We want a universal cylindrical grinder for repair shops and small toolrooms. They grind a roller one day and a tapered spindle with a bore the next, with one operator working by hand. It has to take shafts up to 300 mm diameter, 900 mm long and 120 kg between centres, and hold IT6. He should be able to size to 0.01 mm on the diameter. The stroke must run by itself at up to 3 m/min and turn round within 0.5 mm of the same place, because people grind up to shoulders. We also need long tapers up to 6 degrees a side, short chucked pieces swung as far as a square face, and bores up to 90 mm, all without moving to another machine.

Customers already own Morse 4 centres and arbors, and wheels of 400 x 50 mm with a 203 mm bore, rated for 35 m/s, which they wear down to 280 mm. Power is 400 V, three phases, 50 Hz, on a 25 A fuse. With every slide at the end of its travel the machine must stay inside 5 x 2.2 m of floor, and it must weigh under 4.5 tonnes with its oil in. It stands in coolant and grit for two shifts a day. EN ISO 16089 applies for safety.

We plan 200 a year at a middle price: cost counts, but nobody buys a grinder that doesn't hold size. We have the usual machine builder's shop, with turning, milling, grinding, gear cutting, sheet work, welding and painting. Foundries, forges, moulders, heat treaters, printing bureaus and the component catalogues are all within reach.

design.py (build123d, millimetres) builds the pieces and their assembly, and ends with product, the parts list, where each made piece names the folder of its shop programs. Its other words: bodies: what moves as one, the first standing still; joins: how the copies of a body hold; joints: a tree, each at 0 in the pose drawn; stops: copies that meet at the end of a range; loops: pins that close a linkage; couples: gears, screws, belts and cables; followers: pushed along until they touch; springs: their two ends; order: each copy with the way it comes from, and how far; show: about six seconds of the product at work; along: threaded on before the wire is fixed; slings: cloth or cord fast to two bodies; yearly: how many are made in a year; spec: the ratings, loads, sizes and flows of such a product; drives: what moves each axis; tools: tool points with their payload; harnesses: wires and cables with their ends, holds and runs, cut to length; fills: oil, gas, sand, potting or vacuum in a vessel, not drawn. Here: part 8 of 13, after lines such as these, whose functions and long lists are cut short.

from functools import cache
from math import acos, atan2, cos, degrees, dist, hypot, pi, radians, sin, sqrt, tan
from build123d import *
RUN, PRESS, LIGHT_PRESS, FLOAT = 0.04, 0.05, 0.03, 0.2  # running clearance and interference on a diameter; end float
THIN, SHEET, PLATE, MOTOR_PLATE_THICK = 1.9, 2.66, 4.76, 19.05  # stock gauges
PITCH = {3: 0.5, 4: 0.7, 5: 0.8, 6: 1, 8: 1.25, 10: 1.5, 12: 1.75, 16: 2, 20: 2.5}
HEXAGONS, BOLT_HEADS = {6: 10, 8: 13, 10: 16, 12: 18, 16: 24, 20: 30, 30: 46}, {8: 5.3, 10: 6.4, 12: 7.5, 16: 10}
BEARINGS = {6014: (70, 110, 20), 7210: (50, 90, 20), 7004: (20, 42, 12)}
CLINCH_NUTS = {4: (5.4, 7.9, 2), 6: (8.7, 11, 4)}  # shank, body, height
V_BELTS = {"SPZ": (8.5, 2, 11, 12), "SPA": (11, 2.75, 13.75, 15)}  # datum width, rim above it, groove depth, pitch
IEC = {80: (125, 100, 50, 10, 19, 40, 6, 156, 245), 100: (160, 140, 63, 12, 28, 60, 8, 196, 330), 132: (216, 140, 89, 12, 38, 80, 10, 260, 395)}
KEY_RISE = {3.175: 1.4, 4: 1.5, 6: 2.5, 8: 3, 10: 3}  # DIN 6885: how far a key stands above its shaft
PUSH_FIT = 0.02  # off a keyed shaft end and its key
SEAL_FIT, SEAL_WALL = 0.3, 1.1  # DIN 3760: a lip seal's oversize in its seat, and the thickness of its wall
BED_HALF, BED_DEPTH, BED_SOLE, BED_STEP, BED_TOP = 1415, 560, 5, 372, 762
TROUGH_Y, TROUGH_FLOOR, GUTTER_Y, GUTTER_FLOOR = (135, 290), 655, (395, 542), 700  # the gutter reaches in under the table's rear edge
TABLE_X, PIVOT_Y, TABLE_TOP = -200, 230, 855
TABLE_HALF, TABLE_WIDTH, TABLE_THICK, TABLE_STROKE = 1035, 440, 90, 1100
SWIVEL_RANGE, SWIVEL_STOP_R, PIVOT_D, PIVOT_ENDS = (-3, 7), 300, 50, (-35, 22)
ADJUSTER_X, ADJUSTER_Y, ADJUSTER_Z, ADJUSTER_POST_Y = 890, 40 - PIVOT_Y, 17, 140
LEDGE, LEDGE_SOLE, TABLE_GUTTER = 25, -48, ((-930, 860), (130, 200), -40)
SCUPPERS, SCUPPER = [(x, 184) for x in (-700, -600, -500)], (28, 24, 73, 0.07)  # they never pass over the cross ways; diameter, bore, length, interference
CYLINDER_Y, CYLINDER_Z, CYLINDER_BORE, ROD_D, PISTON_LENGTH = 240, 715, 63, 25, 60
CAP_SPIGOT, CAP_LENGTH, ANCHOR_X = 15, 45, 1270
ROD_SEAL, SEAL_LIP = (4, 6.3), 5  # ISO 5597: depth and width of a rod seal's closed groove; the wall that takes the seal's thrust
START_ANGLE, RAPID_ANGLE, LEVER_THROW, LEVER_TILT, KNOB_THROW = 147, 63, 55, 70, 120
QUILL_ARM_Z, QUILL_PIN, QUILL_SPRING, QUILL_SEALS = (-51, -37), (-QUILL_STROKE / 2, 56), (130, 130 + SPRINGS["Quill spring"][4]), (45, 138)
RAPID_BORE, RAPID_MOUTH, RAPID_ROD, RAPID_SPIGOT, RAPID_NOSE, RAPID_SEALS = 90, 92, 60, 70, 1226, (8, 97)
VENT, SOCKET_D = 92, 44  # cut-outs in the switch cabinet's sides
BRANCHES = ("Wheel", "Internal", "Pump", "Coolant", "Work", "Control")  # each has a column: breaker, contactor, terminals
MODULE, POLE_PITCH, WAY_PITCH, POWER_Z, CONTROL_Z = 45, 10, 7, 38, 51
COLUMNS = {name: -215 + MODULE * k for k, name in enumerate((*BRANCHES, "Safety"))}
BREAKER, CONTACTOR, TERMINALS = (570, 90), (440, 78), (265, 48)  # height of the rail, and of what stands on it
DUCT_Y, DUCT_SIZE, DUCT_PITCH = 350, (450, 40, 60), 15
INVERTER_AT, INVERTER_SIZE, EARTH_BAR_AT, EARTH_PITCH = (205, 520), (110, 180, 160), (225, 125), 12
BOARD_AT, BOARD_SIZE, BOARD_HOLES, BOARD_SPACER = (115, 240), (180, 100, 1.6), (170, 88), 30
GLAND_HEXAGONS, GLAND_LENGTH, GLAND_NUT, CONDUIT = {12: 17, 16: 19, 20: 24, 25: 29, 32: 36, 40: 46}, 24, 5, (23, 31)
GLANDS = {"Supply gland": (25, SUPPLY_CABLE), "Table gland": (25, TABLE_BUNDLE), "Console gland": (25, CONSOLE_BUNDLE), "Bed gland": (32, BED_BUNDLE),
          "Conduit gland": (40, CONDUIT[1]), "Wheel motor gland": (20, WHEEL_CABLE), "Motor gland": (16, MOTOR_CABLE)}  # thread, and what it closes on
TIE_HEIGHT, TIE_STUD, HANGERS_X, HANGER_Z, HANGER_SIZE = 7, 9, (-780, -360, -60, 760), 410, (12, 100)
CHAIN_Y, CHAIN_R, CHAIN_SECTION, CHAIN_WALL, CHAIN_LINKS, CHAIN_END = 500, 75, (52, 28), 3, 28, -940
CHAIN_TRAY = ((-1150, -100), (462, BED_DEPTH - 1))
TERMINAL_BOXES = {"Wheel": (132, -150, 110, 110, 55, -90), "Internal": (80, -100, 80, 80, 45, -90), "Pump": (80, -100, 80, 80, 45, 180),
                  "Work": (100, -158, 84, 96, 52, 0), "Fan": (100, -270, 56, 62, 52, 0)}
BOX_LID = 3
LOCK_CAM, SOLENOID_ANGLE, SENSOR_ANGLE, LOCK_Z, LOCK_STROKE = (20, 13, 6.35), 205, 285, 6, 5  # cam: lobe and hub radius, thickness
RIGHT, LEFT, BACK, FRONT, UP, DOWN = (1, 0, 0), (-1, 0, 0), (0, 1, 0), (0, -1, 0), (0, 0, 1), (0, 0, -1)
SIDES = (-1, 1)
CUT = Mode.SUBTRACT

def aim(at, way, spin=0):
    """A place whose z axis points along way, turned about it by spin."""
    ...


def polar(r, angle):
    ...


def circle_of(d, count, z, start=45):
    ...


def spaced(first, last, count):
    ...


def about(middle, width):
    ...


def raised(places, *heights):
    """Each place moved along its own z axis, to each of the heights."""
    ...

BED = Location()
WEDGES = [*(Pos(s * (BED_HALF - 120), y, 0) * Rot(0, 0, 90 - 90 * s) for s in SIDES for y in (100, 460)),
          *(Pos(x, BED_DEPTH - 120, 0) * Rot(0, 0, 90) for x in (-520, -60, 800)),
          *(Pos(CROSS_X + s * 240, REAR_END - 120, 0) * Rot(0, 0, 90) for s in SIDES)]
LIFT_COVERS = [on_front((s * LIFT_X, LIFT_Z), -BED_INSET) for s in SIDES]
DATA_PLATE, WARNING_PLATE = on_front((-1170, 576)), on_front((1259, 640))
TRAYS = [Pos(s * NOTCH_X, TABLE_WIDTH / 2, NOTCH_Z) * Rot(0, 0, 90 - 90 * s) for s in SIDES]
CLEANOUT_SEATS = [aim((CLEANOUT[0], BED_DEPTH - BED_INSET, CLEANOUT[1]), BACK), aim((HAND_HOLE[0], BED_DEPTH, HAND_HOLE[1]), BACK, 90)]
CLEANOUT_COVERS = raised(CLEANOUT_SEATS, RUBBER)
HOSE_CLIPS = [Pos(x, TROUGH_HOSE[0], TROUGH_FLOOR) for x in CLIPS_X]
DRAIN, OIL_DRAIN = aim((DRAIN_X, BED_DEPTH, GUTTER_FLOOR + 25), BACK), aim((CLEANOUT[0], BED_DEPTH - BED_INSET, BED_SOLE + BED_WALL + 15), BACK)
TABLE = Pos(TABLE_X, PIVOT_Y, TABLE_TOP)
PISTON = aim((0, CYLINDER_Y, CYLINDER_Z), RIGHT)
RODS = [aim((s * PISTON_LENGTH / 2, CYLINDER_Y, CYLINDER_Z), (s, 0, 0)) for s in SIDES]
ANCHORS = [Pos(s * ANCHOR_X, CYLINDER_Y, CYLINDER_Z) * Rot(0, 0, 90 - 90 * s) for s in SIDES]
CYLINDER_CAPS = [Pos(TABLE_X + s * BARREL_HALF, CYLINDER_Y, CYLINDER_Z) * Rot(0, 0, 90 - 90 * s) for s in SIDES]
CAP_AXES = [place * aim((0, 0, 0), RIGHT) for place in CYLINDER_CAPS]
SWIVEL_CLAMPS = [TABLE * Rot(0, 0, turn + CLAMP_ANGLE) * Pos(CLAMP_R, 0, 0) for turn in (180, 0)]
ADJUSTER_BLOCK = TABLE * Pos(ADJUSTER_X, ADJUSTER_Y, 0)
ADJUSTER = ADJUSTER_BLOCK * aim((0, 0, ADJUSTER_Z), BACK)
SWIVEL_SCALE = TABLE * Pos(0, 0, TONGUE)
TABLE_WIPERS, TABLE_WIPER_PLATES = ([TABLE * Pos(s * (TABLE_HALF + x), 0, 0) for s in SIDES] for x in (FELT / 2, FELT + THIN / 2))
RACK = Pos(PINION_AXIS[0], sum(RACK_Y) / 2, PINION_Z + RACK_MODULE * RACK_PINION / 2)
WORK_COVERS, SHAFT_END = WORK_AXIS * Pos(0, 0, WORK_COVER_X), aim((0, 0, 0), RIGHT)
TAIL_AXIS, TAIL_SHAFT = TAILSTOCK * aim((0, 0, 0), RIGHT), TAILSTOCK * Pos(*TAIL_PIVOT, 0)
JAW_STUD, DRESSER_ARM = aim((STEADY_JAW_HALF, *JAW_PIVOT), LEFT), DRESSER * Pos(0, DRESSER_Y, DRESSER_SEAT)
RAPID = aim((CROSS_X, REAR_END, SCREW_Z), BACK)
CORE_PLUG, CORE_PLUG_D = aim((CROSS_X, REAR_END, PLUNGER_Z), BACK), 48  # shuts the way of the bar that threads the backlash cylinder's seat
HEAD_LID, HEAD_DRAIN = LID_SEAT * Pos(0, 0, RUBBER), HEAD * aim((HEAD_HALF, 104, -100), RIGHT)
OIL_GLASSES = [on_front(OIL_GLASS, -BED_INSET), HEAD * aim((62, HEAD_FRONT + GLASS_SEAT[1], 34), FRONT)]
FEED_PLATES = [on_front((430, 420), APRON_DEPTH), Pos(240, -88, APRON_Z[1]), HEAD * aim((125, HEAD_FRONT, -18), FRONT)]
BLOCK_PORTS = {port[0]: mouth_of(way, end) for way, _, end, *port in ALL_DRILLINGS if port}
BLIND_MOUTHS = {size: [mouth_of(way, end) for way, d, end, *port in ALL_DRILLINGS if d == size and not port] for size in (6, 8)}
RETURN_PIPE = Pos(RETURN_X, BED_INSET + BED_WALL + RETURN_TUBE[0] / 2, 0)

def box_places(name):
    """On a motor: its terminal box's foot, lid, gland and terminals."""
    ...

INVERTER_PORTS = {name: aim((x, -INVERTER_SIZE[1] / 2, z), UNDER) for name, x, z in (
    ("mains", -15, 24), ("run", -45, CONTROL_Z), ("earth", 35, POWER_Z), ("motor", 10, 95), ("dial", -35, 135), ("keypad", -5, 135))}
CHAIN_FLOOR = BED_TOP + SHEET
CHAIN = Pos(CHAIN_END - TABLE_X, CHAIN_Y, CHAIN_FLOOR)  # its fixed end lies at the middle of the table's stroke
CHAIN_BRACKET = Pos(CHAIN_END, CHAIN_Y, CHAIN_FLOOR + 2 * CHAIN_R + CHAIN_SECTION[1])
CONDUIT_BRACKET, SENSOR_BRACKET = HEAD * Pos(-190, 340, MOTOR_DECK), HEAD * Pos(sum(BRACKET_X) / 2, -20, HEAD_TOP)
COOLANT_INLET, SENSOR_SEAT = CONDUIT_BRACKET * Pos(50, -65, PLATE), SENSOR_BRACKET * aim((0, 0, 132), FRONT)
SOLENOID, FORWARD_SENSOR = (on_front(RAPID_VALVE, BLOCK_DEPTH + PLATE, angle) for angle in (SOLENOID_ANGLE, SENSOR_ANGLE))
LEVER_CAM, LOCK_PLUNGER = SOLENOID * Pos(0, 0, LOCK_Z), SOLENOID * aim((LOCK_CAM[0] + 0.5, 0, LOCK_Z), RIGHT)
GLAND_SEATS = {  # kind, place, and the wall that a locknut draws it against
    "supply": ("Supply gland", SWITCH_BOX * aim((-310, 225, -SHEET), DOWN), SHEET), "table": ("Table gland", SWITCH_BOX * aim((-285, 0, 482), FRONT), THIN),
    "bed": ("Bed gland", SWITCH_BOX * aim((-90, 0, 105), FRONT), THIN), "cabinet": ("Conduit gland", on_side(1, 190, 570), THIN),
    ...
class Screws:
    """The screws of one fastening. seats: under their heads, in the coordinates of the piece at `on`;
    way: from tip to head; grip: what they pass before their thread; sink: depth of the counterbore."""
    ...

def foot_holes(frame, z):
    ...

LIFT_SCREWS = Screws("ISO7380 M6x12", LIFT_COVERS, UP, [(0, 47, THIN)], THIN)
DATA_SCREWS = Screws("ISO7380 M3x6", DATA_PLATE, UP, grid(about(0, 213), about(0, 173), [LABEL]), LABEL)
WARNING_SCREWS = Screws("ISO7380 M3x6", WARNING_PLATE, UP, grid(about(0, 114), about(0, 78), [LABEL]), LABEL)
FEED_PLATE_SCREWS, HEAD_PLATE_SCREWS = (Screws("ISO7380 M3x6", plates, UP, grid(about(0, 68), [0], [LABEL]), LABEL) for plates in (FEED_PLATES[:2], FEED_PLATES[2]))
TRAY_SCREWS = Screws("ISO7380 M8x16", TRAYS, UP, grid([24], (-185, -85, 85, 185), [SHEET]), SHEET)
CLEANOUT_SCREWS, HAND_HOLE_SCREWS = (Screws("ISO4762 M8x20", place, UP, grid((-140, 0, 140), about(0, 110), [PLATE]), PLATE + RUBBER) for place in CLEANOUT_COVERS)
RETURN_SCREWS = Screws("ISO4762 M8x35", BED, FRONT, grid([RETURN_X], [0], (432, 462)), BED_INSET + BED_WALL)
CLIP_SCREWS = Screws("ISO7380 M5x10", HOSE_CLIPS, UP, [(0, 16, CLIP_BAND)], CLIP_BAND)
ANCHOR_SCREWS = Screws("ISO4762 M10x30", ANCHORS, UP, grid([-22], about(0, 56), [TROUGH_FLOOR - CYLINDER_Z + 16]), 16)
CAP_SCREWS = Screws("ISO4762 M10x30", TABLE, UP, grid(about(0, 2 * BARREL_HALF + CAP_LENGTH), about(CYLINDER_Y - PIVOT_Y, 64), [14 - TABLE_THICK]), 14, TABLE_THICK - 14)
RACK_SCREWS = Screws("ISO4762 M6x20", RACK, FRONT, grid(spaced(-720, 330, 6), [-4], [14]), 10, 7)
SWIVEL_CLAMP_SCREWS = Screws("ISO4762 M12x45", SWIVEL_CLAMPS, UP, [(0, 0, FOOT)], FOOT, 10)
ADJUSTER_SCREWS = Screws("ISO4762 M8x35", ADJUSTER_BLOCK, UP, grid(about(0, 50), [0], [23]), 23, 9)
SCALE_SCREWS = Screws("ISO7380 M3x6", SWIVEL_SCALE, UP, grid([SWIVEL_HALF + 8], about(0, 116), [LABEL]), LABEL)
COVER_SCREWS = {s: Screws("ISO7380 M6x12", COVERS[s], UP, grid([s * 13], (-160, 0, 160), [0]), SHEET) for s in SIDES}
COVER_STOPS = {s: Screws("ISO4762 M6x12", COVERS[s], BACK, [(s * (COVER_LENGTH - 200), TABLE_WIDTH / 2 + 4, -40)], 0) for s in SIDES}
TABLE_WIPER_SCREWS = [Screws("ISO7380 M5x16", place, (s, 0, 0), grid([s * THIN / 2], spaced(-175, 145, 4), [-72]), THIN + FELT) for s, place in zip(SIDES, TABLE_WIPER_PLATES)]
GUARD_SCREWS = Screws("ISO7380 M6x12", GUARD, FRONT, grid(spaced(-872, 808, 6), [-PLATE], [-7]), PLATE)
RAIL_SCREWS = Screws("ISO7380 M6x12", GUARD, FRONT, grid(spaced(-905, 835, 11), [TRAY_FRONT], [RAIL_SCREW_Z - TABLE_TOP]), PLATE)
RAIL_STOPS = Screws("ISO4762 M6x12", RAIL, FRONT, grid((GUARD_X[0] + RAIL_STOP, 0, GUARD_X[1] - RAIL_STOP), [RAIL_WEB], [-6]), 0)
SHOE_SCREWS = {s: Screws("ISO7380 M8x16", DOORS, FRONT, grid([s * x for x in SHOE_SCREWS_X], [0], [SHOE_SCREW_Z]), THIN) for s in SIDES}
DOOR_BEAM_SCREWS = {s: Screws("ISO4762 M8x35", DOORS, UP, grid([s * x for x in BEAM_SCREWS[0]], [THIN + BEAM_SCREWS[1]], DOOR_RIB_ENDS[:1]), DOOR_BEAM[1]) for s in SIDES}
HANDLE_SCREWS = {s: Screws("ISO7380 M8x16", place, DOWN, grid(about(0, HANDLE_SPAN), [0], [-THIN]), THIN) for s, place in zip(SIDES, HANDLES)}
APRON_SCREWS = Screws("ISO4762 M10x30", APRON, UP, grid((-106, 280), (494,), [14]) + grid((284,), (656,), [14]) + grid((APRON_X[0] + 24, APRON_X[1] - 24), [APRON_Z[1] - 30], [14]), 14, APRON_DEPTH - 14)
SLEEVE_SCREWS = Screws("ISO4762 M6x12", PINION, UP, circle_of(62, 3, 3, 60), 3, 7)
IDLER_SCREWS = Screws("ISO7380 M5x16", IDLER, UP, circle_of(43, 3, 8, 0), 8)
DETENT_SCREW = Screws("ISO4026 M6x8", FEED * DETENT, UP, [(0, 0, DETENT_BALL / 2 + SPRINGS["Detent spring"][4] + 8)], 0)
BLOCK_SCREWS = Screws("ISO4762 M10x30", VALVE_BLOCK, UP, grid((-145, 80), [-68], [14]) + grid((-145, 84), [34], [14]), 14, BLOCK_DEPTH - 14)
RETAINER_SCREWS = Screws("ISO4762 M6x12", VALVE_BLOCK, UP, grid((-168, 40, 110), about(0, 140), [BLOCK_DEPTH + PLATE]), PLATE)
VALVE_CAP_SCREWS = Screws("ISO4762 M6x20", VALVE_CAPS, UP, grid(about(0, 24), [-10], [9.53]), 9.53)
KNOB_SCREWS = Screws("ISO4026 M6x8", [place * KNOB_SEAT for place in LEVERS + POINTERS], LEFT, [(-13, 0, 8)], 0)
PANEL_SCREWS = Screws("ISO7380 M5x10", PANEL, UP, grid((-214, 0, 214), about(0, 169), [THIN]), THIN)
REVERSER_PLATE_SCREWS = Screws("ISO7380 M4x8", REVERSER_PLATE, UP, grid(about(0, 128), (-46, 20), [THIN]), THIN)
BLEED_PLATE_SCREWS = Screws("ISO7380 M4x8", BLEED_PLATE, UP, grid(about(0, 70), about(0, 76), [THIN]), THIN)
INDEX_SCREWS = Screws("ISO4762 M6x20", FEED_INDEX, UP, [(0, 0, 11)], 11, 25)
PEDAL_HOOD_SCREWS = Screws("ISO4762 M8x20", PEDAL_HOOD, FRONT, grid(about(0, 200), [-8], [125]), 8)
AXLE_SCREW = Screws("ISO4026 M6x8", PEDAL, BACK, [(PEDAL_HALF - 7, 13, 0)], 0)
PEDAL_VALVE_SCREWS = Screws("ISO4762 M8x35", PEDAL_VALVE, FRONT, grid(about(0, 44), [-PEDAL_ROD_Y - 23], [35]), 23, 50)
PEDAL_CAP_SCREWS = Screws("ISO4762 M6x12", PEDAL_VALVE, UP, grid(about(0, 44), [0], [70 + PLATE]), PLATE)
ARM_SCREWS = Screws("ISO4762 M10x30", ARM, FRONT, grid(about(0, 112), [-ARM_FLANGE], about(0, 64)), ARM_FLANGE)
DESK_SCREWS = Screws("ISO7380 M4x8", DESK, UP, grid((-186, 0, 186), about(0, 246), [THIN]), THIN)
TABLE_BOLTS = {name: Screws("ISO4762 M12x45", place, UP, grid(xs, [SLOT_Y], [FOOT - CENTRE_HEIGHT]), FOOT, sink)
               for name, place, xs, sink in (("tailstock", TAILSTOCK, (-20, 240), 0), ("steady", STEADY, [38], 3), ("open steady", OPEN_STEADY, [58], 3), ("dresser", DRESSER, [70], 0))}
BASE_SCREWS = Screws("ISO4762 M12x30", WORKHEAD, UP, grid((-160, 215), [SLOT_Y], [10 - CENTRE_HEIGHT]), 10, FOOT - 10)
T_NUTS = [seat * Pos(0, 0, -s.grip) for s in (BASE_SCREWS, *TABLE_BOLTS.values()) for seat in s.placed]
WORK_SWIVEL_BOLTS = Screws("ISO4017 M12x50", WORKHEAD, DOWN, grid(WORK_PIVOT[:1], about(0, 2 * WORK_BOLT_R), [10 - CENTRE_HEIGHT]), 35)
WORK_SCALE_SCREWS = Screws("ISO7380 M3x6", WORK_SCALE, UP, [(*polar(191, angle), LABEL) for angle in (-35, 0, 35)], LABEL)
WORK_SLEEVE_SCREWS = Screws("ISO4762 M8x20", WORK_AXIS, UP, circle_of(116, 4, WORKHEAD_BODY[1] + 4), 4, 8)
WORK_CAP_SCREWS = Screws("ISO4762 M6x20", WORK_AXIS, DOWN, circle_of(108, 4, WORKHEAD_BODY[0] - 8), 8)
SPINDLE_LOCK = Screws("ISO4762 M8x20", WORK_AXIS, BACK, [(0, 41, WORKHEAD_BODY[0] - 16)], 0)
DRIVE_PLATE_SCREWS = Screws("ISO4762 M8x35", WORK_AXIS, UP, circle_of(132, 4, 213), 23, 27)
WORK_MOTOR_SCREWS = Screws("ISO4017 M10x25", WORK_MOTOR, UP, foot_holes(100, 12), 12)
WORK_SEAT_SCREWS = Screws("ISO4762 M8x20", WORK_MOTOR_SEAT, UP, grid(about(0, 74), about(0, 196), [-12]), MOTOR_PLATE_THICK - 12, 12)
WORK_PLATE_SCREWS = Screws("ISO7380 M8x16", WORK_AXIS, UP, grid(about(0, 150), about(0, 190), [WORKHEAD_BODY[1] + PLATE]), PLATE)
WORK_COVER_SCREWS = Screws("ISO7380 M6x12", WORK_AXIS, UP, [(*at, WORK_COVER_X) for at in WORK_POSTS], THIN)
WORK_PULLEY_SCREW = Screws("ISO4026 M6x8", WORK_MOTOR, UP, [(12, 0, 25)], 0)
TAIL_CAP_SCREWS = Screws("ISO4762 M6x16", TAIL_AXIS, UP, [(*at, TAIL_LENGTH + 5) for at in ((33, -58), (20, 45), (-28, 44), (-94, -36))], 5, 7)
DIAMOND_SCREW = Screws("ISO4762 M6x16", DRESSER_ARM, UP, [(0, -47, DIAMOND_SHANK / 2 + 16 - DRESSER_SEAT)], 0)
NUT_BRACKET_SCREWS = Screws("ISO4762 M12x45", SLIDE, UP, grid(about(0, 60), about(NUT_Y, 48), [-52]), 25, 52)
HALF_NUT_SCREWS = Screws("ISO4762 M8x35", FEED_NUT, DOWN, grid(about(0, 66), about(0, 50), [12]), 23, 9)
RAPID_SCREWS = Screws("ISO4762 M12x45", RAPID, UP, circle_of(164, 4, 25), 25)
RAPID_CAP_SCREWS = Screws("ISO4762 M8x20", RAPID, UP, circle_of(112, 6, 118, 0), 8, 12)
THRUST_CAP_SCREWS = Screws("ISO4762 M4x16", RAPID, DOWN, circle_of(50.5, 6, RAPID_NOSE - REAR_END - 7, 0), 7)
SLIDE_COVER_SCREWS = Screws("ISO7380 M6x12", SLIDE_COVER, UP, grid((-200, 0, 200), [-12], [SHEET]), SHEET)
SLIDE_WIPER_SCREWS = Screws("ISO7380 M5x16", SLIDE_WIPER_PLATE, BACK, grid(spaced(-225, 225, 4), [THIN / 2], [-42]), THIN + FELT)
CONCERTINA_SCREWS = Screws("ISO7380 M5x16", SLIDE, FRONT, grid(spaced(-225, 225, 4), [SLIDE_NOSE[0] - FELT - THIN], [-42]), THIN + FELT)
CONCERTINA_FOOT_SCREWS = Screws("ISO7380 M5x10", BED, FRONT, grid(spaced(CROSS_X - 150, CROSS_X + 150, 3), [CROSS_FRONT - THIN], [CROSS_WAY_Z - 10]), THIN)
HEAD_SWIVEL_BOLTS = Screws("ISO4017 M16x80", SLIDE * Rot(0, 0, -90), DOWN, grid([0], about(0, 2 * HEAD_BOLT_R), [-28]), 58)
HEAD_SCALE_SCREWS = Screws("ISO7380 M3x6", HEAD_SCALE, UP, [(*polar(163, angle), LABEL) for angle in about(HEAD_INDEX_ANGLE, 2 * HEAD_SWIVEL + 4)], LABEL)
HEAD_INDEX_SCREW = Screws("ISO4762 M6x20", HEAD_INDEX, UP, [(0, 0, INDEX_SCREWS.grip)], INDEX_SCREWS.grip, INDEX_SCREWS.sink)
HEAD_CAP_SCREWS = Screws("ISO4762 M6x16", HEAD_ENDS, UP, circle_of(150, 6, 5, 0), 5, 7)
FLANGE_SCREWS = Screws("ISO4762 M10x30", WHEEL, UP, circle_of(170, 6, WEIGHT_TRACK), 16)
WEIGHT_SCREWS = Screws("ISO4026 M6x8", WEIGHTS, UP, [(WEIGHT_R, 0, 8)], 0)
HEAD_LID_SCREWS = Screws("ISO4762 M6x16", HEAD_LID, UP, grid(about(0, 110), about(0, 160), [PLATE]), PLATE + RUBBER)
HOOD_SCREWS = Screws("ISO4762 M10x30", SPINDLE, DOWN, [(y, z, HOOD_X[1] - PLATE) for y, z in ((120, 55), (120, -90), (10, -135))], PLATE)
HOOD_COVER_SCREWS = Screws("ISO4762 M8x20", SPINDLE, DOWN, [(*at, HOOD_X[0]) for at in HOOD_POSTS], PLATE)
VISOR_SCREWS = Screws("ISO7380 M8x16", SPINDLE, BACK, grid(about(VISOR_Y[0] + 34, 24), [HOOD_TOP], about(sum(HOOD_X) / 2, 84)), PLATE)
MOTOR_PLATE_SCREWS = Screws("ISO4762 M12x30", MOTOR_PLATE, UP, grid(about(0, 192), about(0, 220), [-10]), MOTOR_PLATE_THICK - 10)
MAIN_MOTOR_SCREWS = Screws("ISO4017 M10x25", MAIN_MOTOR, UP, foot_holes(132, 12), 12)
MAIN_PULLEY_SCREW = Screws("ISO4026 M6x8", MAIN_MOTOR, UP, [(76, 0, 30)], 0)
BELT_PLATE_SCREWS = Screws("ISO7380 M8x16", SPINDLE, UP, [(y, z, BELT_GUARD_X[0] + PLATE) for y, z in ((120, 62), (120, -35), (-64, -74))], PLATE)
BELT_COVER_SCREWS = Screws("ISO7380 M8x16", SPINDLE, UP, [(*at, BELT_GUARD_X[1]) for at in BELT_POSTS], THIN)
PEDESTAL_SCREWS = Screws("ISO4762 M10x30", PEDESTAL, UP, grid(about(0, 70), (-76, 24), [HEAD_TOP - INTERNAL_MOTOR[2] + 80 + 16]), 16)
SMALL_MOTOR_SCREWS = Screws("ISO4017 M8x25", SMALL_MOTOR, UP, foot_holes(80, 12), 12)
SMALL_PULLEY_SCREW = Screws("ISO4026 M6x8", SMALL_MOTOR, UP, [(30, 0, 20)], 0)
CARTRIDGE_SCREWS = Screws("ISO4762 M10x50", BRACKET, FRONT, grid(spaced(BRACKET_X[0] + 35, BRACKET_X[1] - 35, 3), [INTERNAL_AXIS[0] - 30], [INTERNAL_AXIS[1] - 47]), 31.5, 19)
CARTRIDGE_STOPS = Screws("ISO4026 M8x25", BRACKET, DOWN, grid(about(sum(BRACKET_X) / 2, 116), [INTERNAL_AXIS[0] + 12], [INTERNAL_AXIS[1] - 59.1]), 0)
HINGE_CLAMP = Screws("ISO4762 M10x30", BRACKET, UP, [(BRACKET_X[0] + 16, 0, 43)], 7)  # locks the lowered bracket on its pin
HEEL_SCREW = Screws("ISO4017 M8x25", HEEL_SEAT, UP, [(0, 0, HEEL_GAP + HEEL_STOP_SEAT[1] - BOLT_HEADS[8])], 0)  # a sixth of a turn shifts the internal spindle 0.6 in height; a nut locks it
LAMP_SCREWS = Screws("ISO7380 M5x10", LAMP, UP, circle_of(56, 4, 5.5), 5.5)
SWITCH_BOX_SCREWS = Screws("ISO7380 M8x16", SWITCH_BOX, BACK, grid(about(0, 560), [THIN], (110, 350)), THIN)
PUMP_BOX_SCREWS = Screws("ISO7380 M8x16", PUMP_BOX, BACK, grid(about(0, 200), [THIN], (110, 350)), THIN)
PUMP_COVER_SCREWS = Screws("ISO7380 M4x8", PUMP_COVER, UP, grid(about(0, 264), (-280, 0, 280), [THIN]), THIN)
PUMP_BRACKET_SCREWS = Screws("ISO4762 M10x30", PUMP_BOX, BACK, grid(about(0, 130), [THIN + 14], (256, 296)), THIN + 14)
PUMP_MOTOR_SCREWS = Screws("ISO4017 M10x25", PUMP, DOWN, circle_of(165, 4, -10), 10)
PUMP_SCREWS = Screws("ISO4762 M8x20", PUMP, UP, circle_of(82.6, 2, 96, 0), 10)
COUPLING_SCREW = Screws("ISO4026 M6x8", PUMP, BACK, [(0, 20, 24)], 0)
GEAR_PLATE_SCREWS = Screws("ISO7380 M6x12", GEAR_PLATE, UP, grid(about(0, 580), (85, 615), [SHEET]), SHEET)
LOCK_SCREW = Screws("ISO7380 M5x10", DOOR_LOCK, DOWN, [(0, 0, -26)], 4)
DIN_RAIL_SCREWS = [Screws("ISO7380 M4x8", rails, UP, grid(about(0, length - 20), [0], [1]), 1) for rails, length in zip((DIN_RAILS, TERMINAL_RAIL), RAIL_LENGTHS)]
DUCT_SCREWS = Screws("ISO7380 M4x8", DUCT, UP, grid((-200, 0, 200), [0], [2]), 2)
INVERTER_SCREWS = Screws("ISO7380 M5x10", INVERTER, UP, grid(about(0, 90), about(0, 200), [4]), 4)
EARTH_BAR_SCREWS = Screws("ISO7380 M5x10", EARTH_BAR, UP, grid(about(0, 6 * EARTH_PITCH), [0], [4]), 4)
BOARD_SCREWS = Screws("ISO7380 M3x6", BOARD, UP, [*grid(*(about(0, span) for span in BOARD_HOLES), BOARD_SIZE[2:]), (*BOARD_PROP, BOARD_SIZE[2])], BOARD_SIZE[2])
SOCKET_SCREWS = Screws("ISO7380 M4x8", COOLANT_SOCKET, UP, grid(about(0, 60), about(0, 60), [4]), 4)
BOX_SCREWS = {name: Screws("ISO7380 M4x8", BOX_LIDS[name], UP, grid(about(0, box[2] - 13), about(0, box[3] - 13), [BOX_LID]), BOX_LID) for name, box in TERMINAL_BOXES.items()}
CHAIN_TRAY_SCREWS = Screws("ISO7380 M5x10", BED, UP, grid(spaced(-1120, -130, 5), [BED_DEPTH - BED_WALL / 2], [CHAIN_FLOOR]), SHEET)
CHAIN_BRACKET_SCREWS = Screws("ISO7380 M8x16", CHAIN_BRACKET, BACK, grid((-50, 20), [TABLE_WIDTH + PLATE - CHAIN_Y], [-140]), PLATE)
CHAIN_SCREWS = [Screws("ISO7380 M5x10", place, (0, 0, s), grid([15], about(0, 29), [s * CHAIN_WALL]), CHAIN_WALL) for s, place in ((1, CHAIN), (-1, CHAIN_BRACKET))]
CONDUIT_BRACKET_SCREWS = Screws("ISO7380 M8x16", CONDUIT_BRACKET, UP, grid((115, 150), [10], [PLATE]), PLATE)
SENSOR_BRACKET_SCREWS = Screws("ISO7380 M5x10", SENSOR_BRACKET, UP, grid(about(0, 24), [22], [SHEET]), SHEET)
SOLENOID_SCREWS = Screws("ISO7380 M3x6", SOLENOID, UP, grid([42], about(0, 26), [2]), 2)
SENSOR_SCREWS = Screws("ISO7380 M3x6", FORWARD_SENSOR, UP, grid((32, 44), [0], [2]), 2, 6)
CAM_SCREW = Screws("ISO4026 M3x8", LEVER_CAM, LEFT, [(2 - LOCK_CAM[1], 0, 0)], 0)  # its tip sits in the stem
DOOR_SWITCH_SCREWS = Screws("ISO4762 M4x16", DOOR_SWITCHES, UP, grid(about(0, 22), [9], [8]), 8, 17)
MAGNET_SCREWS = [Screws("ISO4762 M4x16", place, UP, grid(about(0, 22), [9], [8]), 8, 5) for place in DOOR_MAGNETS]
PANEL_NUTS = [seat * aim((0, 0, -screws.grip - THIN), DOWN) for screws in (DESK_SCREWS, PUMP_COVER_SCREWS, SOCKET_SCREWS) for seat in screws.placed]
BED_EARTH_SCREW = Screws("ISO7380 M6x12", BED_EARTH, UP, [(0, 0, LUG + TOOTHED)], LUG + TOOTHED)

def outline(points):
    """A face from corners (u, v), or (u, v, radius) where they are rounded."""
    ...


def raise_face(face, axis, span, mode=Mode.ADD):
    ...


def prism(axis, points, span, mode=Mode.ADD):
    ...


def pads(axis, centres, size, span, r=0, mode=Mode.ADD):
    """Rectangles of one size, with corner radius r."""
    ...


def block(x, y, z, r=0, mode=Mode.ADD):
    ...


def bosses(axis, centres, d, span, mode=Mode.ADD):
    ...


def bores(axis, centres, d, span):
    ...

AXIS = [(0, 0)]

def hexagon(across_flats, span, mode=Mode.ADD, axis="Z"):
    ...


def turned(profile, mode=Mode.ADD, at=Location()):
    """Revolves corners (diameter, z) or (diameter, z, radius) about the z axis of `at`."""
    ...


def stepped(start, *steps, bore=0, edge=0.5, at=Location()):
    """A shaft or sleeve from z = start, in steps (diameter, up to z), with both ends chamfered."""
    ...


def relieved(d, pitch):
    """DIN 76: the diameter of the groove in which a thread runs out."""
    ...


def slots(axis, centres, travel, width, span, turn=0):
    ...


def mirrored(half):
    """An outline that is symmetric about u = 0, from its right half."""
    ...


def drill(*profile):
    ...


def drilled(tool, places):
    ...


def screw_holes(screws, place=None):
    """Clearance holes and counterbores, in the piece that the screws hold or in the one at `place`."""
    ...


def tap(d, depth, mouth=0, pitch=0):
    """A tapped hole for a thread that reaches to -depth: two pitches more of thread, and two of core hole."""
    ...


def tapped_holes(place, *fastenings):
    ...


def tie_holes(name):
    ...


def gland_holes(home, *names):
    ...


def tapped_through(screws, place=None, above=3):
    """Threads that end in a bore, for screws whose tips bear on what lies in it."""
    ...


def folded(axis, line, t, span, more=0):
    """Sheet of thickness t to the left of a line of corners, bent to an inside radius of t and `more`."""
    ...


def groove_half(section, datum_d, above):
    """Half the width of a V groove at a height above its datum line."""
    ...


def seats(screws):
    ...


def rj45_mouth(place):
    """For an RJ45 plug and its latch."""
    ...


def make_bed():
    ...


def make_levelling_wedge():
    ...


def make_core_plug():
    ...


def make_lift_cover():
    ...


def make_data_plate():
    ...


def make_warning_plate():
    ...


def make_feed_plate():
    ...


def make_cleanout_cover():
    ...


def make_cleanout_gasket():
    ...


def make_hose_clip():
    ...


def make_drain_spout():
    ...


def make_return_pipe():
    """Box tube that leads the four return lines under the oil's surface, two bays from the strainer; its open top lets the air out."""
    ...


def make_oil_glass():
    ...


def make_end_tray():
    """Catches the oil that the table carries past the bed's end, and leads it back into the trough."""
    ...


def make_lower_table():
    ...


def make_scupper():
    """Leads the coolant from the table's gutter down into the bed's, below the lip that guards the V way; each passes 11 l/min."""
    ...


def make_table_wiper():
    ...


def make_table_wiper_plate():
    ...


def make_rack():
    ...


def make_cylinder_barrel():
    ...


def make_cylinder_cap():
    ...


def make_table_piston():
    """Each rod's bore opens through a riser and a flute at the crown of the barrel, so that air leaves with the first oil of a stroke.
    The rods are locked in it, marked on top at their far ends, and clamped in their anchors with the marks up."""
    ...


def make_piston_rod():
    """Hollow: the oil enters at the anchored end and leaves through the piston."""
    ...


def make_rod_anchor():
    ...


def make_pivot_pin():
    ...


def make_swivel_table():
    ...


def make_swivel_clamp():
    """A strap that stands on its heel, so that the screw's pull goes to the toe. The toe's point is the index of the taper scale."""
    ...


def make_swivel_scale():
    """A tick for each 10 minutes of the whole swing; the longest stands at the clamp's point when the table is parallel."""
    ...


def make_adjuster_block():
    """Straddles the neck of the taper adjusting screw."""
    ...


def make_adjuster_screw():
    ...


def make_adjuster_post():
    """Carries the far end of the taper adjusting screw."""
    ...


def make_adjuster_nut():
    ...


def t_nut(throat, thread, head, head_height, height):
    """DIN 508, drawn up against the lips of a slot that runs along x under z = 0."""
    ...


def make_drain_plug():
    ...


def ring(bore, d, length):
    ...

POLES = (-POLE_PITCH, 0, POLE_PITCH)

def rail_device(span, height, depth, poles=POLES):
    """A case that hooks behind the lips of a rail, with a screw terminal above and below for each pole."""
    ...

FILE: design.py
def make_power_supply():
    with BuildPart() as supply:
        rail_device(about(0, MODULE - 5), CONTACTOR[1], 115)
        pads("Z", [(x, 0) for x in spaced(-12, 12, 5)], (2.5, 34), (112, 115), mode=CUT)
    return supply.part


def make_safety_relay():
    with BuildPart() as relay:
        rail_device(about(0, MODULE - FLOAT), CONTACTOR[1], 100, spaced(-17.5, 17.5, 8))
    return relay.part


def make_terminal_block():
    """Three ways and an earth terminal that bonds to the rail."""
    with BuildPart() as terminals:
        rail_device((-1.5 * WAY_PITCH, 2.5 * WAY_PITCH), TERMINALS[1], 62, [k * WAY_PITCH for k in range(-1, 3)])
    return terminals.part


def make_busbar():
    """A comb across the breakers, with the feed terminal over the last."""
    columns = [COLUMNS[name] - COLUMNS["Control"] for name in BRANCHES]
    with BuildPart() as comb:
        block((columns[0] - 20, 20), (0, 14), about(0, 20))
        block(about(0, 40), (0, 16), (-10, 30))
        bosses("Y", [(x + pole, 0) for x in columns for pole in POLES], 3, (-8, 0))
    return comb.part


def make_switch_block():
    """The main switch's contacts, behind its handle."""
    with BuildPart() as contacts:
        pads("Z", AXIS, (MODULE, 56), (-62, -9), 3)
        bores("Z", AXIS, 22, (-43, -9))
    return contacts.part


def make_inverter():
    wide, high, deep = INVERTER_SIZE
    with BuildPart() as inverter:
        pads("Z", AXIS, (wide, high + 36), (0, INVERTER_SCREWS.grip), 3)
        pads("Z", AXIS, (wide, high), (0, deep), 5)
        pads("Y", [(x, 30) for x in spaced(-42, 42, 11)], (4, 44), (high / 2 - 20, high / 2), mode=CUT)
        pads("Z", [(0, 45)], (70, 50), (deep - 2, deep), 4, CUT)
        rj45_mouth(INVERTER_PORTS["keypad"])
        screw_holes(INVERTER_SCREWS)
    return inverter.part


def make_wiring_duct():
    long, wide, deep = DUCT_SIZE
    with BuildPart() as duct:
        prism("X", mirrored([(wide / 2, 0), (wide / 2, deep - 6), (wide / 2 - 0.8, deep - 6), (wide / 2 - 0.8, deep - 3), (wide / 2, deep - 3), (wide / 2, deep), (wide / 2 - 2, deep),
                             (wide / 2 - 2, 2)]), about(0, long))
        pads("Z", [(x, 0) for x in spaced(*about(0, long - DUCT_PITCH), long // DUCT_PITCH)], (10, wide), (8, deep), mode=CUT)
        screw_holes(DUCT_SCREWS)
    return duct.part


def make_duct_cover():
    long, wide, deep = DUCT_SIZE
    with BuildPart() as cover:
        prism("X", mirrored([(wide / 2, deep), (wide / 2, deep - 3.1), (wide / 2 - 0.6, deep - 3.1), (wide / 2, deep - 5.5), (wide / 2 + 1.2, deep - 5.5), (wide / 2 + 1.2, deep + 1.2)]), about(0, long))
    return cover.part


def make_earth_bar():
    with BuildPart() as bar:
        pads("Z", AXIS, (7 * EARTH_PITCH, 12), (0, EARTH_BAR_SCREWS.grip))
        pads("Z", AXIS, (4.5 * EARTH_PITCH, 12), (0, 16))
        bores("Z", [(x * EARTH_PITCH, 0) for x in spaced(-1.5, 1.5, 4)], 3, (6, 16))
        bosses("Y", [(x * EARTH_PITCH, 11) for x in spaced(-1.5, 1.5, 4)], 7, (6, 9))
        screw_holes(EARTH_BAR_SCREWS)
    return bar.part


def make_earth_stud():
    with BuildPart() as stud:
        stepped(0, (14, 2), (6, 14))
    return stud.part


def make_interlock_board():
    with BuildPart() as board:
        pads("Z", AXIS, BOARD_SIZE[:2], (0, BOARD_SIZE[2]))
        bores("Z", seats(BOARD_SCREWS), 3.2, (0, BOARD_SIZE[2]))
    return board.part


def make_board_spacer():
    with BuildPart() as spacer:
        hexagon(5.5, (0, BOARD_SPACER))
        bosses("Z", AXIS, 3, (BOARD_SPACER, BOARD_SPACER + 6))
        bores("Z", AXIS, 3, (0, 8))
    return spacer.part


def cabinet_vent(depth):
    """A louvred filter that snaps into a square hole; the deep one has the fan."""
    with BuildPart() as vent:
        pads("Z", AXIS, (VENT + 14, VENT + 14), (0, 6), 4)
        pads("Z", AXIS, (VENT, VENT), (-depth, 0))
        pads("Z", [(0, s * VENT / 2) for s in SIDES], (20, 1), (-THIN - 2, -THIN))
        bores("Z", AXIS, VENT - 4, (-depth, 0))
        pads("Z", [(0, y) for y in spaced(-36, 36, 9)], (VENT - 10, 5), (0, 6), mode=CUT)
        if depth > 20:
            bosses("Z", AXIS, 36, (4 - depth, 0))
            for k in range(7):
                pads(Rot(0, 0, 360 * k / 7) * aim((0, 0, 16 - depth), RIGHT, 35), AXIS, (22, 1.5), (14, 40))
    return vent.part


def make_coolant_socket():
    """IEC 60309, 16 A, with its flap shut."""
    with BuildPart() as socket:
        pads("Z", AXIS, (75, 75), (0, SOCKET_SCREWS.grip), 6)
        stepped(-28, (SOCKET_D, 0), (58, 42), (64, 50), edge=2)
        bosses("X", [(-34, 44)], 10, about(0, 26))
        screw_holes(SOCKET_SCREWS)
    return socket.part


# ---------------------------------------------------------------- Cable ways and sensors


def cable_gland(kind):
    d, bore = GLANDS[kind]
    with BuildPart() as gland:
        turned([(0, -10), (d, -10), (d, 9), (GLAND_HEXAGONS[d] - 1, 9), (GLAND_HEXAGONS[d] - 1, GLAND_LENGTH, 2.5), (0, GLAND_LENGTH)])
        for span in ((0, 5), (9, 18)):
            hexagon(GLAND_HEXAGONS[d], span)
        bores("Z", AXIS, bore, (-10, GLAND_LENGTH))
    return gland.part


def all_glands(kind):
    return at_all([place for other, place, _ in GLAND_SEATS.values() if other == kind], cable_gland(kind))

def locknut(d):
    with BuildPart() as fastener:
        hexagon(GLAND_HEXAGONS[d] + (3 if d > 12 else 0), (0, GLAND_NUT))
        bores("Z", AXIS, d, (0, GLAND_NUT))
    return fastener.part


def gland_nuts(d):
    return at_all([place * aim((0, 0, -wall), DOWN) for kind, place, wall in GLAND_SEATS.values() if wall and GLANDS[kind][0] == d], locknut(d))


def box_lid(name):
    with BuildPart() as lid:
        pads("Z", AXIS, TERMINAL_BOXES[name][2:4], (0, BOX_LID), 8)
        fillet(lid.edges().group_by(Axis.Z)[-1], 1.5)
        screw_holes(BOX_SCREWS[name])
    return lid.part


def make_tie_mount():
    with BuildPart() as mount:
        pads("Z", AXIS, (18, 12), (0, TIE_HEIGHT), 2)
        block(about(0, 8), about(0, 12), (2.5, 4.5), mode=CUT)
        stepped(-TIE_STUD, (6, 1))
    return mount.part


def make_cable_hanger():
    """Carries the cables clear of the ribs and the oil."""
    d, length = HANGER_SIZE
    with BuildPart() as hanger:
        stepped(-14, (8, -3), (relieved(8, PITCH[8]), 0), (d, length))
        drilled(tap(6, TIE_STUD), [Pos(0, 0, length)])
    return hanger.part


def make_energy_chain():
    """From its fixed end along the tray, round the bend and back to the table's bracket."""
    wide, high = CHAIN_SECTION
    straight = TABLE_STROKE / 2 + 60
    lower = (straight + TABLE_X) / 2

    def pin(run):
        turn = min(max(run - lower, 0) / CHAIN_R, pi)
        return Vector(min(run, lower) + CHAIN_R * sin(turn) - max(run - lower - pi * CHAIN_R, 0), 0, high / 2 + CHAIN_R * (1 - cos(turn)))

    pins = [pin(run) for run in spaced(0, straight + pi * CHAIN_R, CHAIN_LINKS + 1)]
    links = []
    for k, (a, b) in enumerate(zip(pins, pins[1:])):
        half = wide / 2 - CHAIN_WALL * (k % 2)
        with BuildPart() as link:
            for s in SIDES:
                pads("Y", AXIS, ((b - a).length + high - 2, high - 1), (s * half, s * (half - CHAIN_WALL)), high / 2 - 1)
            for s in SIDES[:1 if k in (0, CHAIN_LINKS - 1) else 2]:
                block(about(0, 14), about(0, 2 * half), (s * high / 2, s * (high / 2 - CHAIN_WALL)))
        links.append(Pos((a + b) / 2) * Rot(0, -degrees(atan2(b.Z - a.Z, b.X - a.X)), 0) * link.part)
    with BuildPart() as chain:
        add(links)
        for screws in CHAIN_SCREWS:
            screw_holes(screws, CHAIN)
    return chain.part


def make_chain_tray():
    x, (front, rear) = CHAIN_TRAY
    with BuildPart() as tray:
        folded("X", [(front, BED_TOP + 20), (front, BED_TOP), (rear, BED_TOP)], SHEET, x)
        slots("Z", [(at, GUTTER_Y[1] - 8) for at in spaced(x[0] + 100, x[1] - 100, 8)], 60, 8, (BED_TOP, CHAIN_FLOOR))  # drains
        screw_holes(CHAIN_TRAY_SCREWS)
        tapped_holes(BED, CHAIN_SCREWS[0])
        tie_holes("Chain tray")
    return tray.part


def make_chain_bracket():
    back = TABLE_WIDTH + PLATE - CHAIN_Y
    with BuildPart() as bracket:
        folded("X", [(back, -160), (back, 0), (CHAIN_SECTION[0] / 2, 0)], PLATE, (-70, 40))
        screw_holes(CHAIN_BRACKET_SCREWS)
        tapped_holes(CHAIN_BRACKET, CHAIN_SCREWS[1])
        tie_holes("Chain bracket")
    return bracket.part


def make_conduit_bracket():
    """Takes the wheelhead's conduit and coolant line."""
    with BuildPart() as bracket:
        folded("Y", [(0, 80), (0, 0), (165, 0)], PLATE, about(0, 64))
        block((26, 74), (-90, 0), (0, PLATE), 8)
        gland_holes(CONDUIT_BRACKET, "head")
        bores(CONDUIT_BRACKET.inverse() * COOLANT_INLET, AXIS, 21.5, (-PLATE, 0))
        screw_holes(CONDUIT_BRACKET_SCREWS)
    return bracket.part


def make_coolant_coupling():
    with BuildPart() as coupling:
        stepped(0, (24, 30), (20, 34), (24, 44))
        hexagon(27, (0, 16))
        bores("Z", AXIS, 20.96, (0, 14))  # G1/2
        bores("Z", AXIS, 15, (0, 44))
    return coupling.part


def make_sensor_bracket():
    with BuildPart() as bracket:
        folded("X", [(0, 146), (0, 0), (32, 0)], SHEET, about(0, 40))
        bores(SENSOR_BRACKET.inverse() * SENSOR_SEAT, AXIS, 12.5, (-SHEET, 0))
        screw_holes(SENSOR_BRACKET_SCREWS)
    return bracket.part


def make_bracket_sensor():
    """Sees the back of the raised internal bracket."""
    with BuildPart() as sensor:
        stepped(-14, (7, -10), (12, 29))
    return sensor.part


def make_lever_cam():
    """On the rapid plug: a notch for the solenoid at each end of the throw; the lobe covers the sensor while the wheel is forward."""
    lobe, hub, t = LOCK_CAM
    with BuildSketch() as side:
        Circle(lobe)
        add(outline([(0, 0), *(polar(2 * lobe, angle) for angle in spaced(-LEVER_THROW - 35, 45, 3))]), mode=Mode.INTERSECT)
        Circle(hub)
        with Locations([Rot(0, 0, angle) * Pos(lobe, 0, 0) for angle in (0, -LEVER_THROW)]):
            RectangleRounded(2 * LOCK_STROKE + 1, 6.5, 0.5, mode=CUT)
    with BuildPart() as cam:
        raise_face(side.sketch, "Z", about(0, t))
        bores("Z", AXIS, 10, about(0, t))
        tapped_through(CAM_SCREW)
    return cam.part


def make_solenoid():
    with BuildPart() as solenoid:
        block((26, 60), about(0, 18), (0, 2 * LOCK_Z))
        block((36, 48), about(0, 34), (0, SOLENOID_SCREWS.grip), 3)
        drilled(drill((6, 0), (6, 20 - LOCK_STROKE), (9, 20 - LOCK_STROKE), (9, 34)), [SOLENOID.inverse() * LOCK_PLUNGER])
        screw_holes(SOLENOID_SCREWS)
    return solenoid.part


def make_solenoid_plunger():
    with BuildPart() as plunger:
        stepped(0, (6 - RUN, 20), (9 - RUN, 34))
    return plunger.part


def make_forward_sensor():
    with BuildPart() as sensor:
        block((LOCK_CAM[0] + 1, 50), about(0, 16), (0, SENSOR_SCREWS.grip + SENSOR_SCREWS.sink), 1)
        screw_holes(SENSOR_SCREWS)
    return sensor.part


def switch_case(screws):
    """Either half of a coded magnetic switch."""
    with BuildPart() as case:
        block(about(0, 36), (-12, 15), (0, screws.grip + screws.sink), 2)
        screw_holes(screws)
    return case.part


# ---------------------------------------------------------------- Standard parts


def motor_case(*boxes, feet=True):
    """A finned IEC motor along -x from its shaft's shoulder. boxes: the names of its terminal boxes."""
    frame = TERMINAL_BOXES[boxes[0]][0]
    across, along, first, hole, shaft, _, _, d, length = IEC[frame]
    cowl, axis = -0.68 * length, aim((0, 0, 0), RIGHT)
    with BuildPart() as case:
        turned([(0, -length), (d - 70, -length, 30), (d, 20 - length, 34), (d, cowl), (d - 26, cowl), (d - 26, -44), (d - 10, -44), (d - 10, -14, 10), (shaft + 36, -14),
                (shaft + 36, -1), (0, -1)], at=axis)
        with BuildSketch() as fins:
            with PolarLocations(d / 2 - 8, 32):
                Rectangle(14, 4)
        raise_face(fins.sketch, "X", (cowl, -44))
        if len(boxes) > 1:
            bosses("X", AXIS, 10, (-length - 4, -length))  # the screw of its separate fan
        for name in boxes:
            (long, wide, high), (foot, lid, gland, _) = TERMINAL_BOXES[name][2:5], box_places(name)
            pads(foot, AXIS, (long - 8, wide - 8), (-25, 14), 5)
            pads(foot, AXIS, (long + 6, wide + 6), (14, 20), 8)
            pads(foot, AXIS, (long, wide), (20, high - BOX_LID), 8)
            pads(foot, [(0, 6)], (long - 22, wide - 20), (18, high), 2, CUT)
            pads(foot, AXIS, (long - 22, wide - 8), (high - 9, high), 2, CUT)
            bores(gland, AXIS, GLANDS[GLAND_SEATS[name][0]][0], (-5, 0))
            bores(lid, seats(BOX_SCREWS[name]), BOX_SCREWS[name].d, (-8, 0))
        if feet:
            for s in SIDES:
                prism("X", [(s * (across / 2 + 16), -frame), (s * (across / 2 + 16), 12 - frame), (s * (across / 2 - 16), 12 - frame), (s * (across / 2 - 22), -0.3 * d),
                            (s * (across / 2 - 34), -0.3 * d), (s * (across / 2 - 34), -frame)], about(-first - along / 2, along + 30))
            bores("Z", foot_holes(frame, 0), hole, (-frame, 12 - frame))
            bores("Z", foot_holes(frame, 0), 28, (12 - frame, 50 - frame))
        else:
            stepped(-15, (110, -10), (200, 0), (130, 3.5), at=axis)  # B5
            bores(axis, circle_of(165, 4, 0), 12, (-10, 0))
        bores("X", AXIS, shaft + 2, (-length / 2, 4))
    return case.part


def motor_shaft(frame):
    _, _, _, _, d, length, key, _, body = IEC[frame]
    with BuildPart() as shaft:
        stepped(-body / 2, (d + 2 - RUN, 0), (d - PUSH_FIT, length))
        pads("Y", [(0, length / 2)], (key - PUSH_FIT, length - 4), (0, d / 2 + KEY_RISE[key]), key / 2 - 0.5)
    return shaft.part


def v_belt(section, datum_ds, centre):
    """One belt in the plane z = 0, round a pulley at `centre` and one at the origin."""
    (far, near), reach = (d / 2 for d in datum_ds), hypot(*centre)
    rim, under = V_BELTS[section][1], V_BELTS[section][1] - V_BELTS[section][2] + 3
    line, wrap = degrees(atan2(centre[1], centre[0])), degrees(acos((near - far) / reach))
    half = lambda h: min(groove_half(section, d, h) for d in datum_ds)
    shape = outline([(h, s * half(h)) for h, s in ((rim, -1), (rim, 1), (under, 1), (under, -1))])
    at = lambda middle, r, angle: Pos(*middle, 0) * Rot(0, 0, angle) * Pos(r, 0, 0) * (Plane.XZ * shape)
    with BuildPart() as belt:
        revolve(at((0, 0), near, line + wrap), Axis.Z, 360 - 2 * wrap)
        for s in SIDES:
            extrude(at((0, 0), near, line + s * wrap), amount=reach * sin(radians(wrap)), dir=(*polar(1, line + s * (wrap - 90)), 0))
        revolve(at(centre, far, line - wrap), Axis((*centre, 0), UP), 2 * wrap)
    return belt.part


def bearing_ring(number, outer):
    bore, d, width = BEARINGS[number]
    race = bore + 0.32 * (d - bore)
    return ring(race + 0.6, d, width) if outer else ring(bore, race, width)


def screw(kind):
    standard, size = kind.split(" M")
    d, length = map(int, size.split("x"))
    key = {3: 2.5, 4: 3, 5: 4, 6: 5, 8: 6, 10: 8, 12: 10, 16: 14}[d]
    with BuildPart() as fastener:
        if standard == "ISO4762":
            stepped(-length, (d, 0), ({4: 7, 5: 8.5, 6: 10, 8: 13, 10: 16, 12: 18}[d], d))
            hexagon(key, (0.45 * d, d), CUT)
        elif standard == "ISO7380":
            head, high = {3: 5.7, 4: 7.6, 5: 9.5, 6: 10.5, 8: 14}[d], 0.55 * d
            turned([(0, -length), (d, -length), (d, 0), (head, 0), (head, 0.15 * high), (0.8 * head, 0.7 * high, d / 2), (0.45 * head, high), (0, high)])
            hexagon(0.63 * d, (0.3 * high, high), CUT)
        elif standard == "ISO4017":
            stepped(-length, (d, 1))
            hexagon(HEXAGONS[d], (0, BOLT_HEADS[d]))
        else:
            stepped(-length, (d, 0))
            hexagon(d / 2, (-d / 2, 0), CUT)
    return fastener.part


def nut(d, height):
    with BuildPart() as fastener:
        hexagon(HEXAGONS[d], (0, height))
        bores("Z", AXIS, d, (0, height))
    return fastener.part


def slotted_nut(d, outside, height):
    with BuildPart() as fastener:
        stepped(0, (outside, height), bore=d)
        pads("Z", [at[:2] for at in circle_of(outside, 4, 0, 0)], (5, 5), (0, height), mode=CUT)
    return fastener.part


def dowel(d, length):
    with BuildPart() as pin:
        stepped(0, (d, length))
    return pin.part


def shoulder_screw(d, length, thread):
    """ISO 7379, with the shoulder's end on z = 0."""
    with BuildPart() as fastener:
        stepped(-1.5 * thread, (thread, 0), (d - RUN, length), (d + 6, length + 8))
        hexagon(d / 2, (length + 3, length + 8), CUT)
    return fastener.part


def across(place, z, length):
    """Where a cross pin starts that lies along x at height z of `place`."""
    return place * aim((-length / 2, 0, z), RIGHT)


def o_ring(bore, cord):
    with BuildPart() as seal:
        Torus((bore + cord) / 2, cord / 2)
    return seal.part


def lip_seal(shaft, seat, width):
    """Its case and its lip open toward the liquid, at z = 0."""
    case, lip, wall, back = seat + SEAL_FIT, shaft - SEAL_FIT, 2 * SEAL_WALL, width - SEAL_WALL
    with BuildPart() as seal:
        turned([(case, 0), (case, width), (shaft + 1, width), (lip, width / 2), (lip, width / 5), (lip + wall, width / 5), (lip + wall, width / 2), (shaft + 1 + wall, back),
                (case - wall, back), (case - wall, 0)])
    return seal.part


def rod_seal(d):
    """A U-ring with its back on z = 0."""
    width = ROD_SEAL[1] - 0.6
    return Pos(0, 0, -width) * lip_seal(d, d + 2 * ROD_SEAL[0], width)


def ball(d):
    with BuildPart() as sphere:
        Sphere(d / 2)
    return sphere.part


def clinch_nut(d):
    shank, body, height = CLINCH_NUTS[d]
    with BuildPart() as fastener:
        stepped(-0.9, (shank, 0), (body, height), bore=d, edge=0)
    return fastener.part


def e_clip(groove, outside, t):
    with BuildPart() as clip:
        add(ring(groove, outside, t))
        block((0, outside), about(0, 0.85 * groove), (0, t), mode=CUT)
    return clip.part


def nuts_on(screws):
    return [seat * aim((0, 0, -screws.grip), DOWN) for seat in screws.placed]


def at_all(places, piece):
    return [place * piece for place in places]


def all_screws(kind):
    return at_all(Screws.places[kind], screw(kind))


# ---------------------------------------------------------------- Assembly

if __name__ == "__main__":
    assembly = Compound(children=[
        *at_all(WEDGES, make_levelling_wedge()),  # Levelling wedge
        BED * make_bed(),  # Bed
        CORE_PLUG * make_core_plug(),  # Core plug
        *at_all(LIFT_COVERS, make_lift_cover()),  # Lift cover
        DATA_PLATE * make_data_plate(),  # Data plate
        WARNING_PLATE * make_warning_plate(),  # Warning plate
        *at_all(FEED_PLATES, make_feed_plate()),  # Feed plate
        *at_all(CLEANOUT_COVERS, make_cleanout_cover()),  # Cleanout cover
        *at_all(CLEANOUT_SEATS, make_cleanout_gasket()),  # Cleanout gasket
        *at_all(HOSE_CLIPS, make_hose_clip()),  # Hose clip
        DRAIN * make_drain_spout(),  # Drain spout
        *at_all([HEAD_DRAIN, OIL_DRAIN], make_drain_plug()),  # Drain plug
        RETURN_PIPE * make_return_pipe(),  # Return pipe
        *at_all(OIL_GLASSES, make_oil_glass()),  # Oil glass
        *at_all(raised(OIL_GLASSES, 1), dowel(42, 3)),  # Oil glass lens
        *at_all(TRAYS, make_end_tray()),  # End tray
        TABLE * make_lower_table(),  # Lower table

        *at_all([TABLE * Pos(*at, TABLE_GUTTER[2] - 2) for at in SCUPPERS], make_scupper()),  # Scupper
        *at_all(TABLE_WIPERS, make_table_wiper()),  # Table wiper
        *at_all(TABLE_WIPER_PLATES, make_table_wiper_plate()),  # Table wiper plate
        RACK * make_rack(),  # Rack
        Pos(TABLE_X, 0, 0) * PISTON * make_cylinder_barrel(),  # Cylinder barrel
        *at_all(CYLINDER_CAPS, make_cylinder_cap()),  # Cylinder cap
        *at_all(raised(CAP_AXES, CAP_LENGTH - SEAL_LIP), rod_seal(ROD_D)),  # Rod seal
        *at_all([PISTON, *raised(CAP_AXES, -8), *raised([RAPID], RAPID_SEALS[0])], o_ring(58, 3)),  # Cylinder O-ring
        PISTON * make_table_piston(),  # Table piston
        *at_all(RODS, make_piston_rod()),  # Piston rod
        *at_all(ANCHORS, make_rod_anchor()),  # Rod anchor
        *at_all(raised([place * SHAFT_END for place in ANCHORS], 25, 35), nut(20, 10)),  # Rod nut
        *at_all([TABLE, DRESSER_ARM], make_pivot_pin()),  # Pivot pin
        *at_all([TABLE * Pos(SWIVEL_STOP_R, 0, -14), TAIL_SHAFT * Pos(*QUILL_PIN, QUILL_ARM_Z[0])], dowel(12, 24)),  # Slot pin
        TABLE * make_swivel_table(),  # Swivel table
        *at_all(SWIVEL_CLAMPS, make_swivel_clamp()),  # Swivel clamp
        *at_all(T_NUTS, t_nut(14, 12, 22, 8, 16)),  # T-nut 14
        SWIVEL_SCALE * make_swivel_scale(),  # Swivel scale
        ADJUSTER_BLOCK * make_adjuster_block(),  # Adjuster block
        ADJUSTER * make_adjuster_screw(),  # Adjuster screw
        TABLE * Pos(ADJUSTER_X, ADJUSTER_POST_Y, 0) * make_adjuster_post(),  # Adjuster post
        TABLE * Pos(ADJUSTER_X, 0, 0) * make_adjuster_nut(),  # Adjuster nut
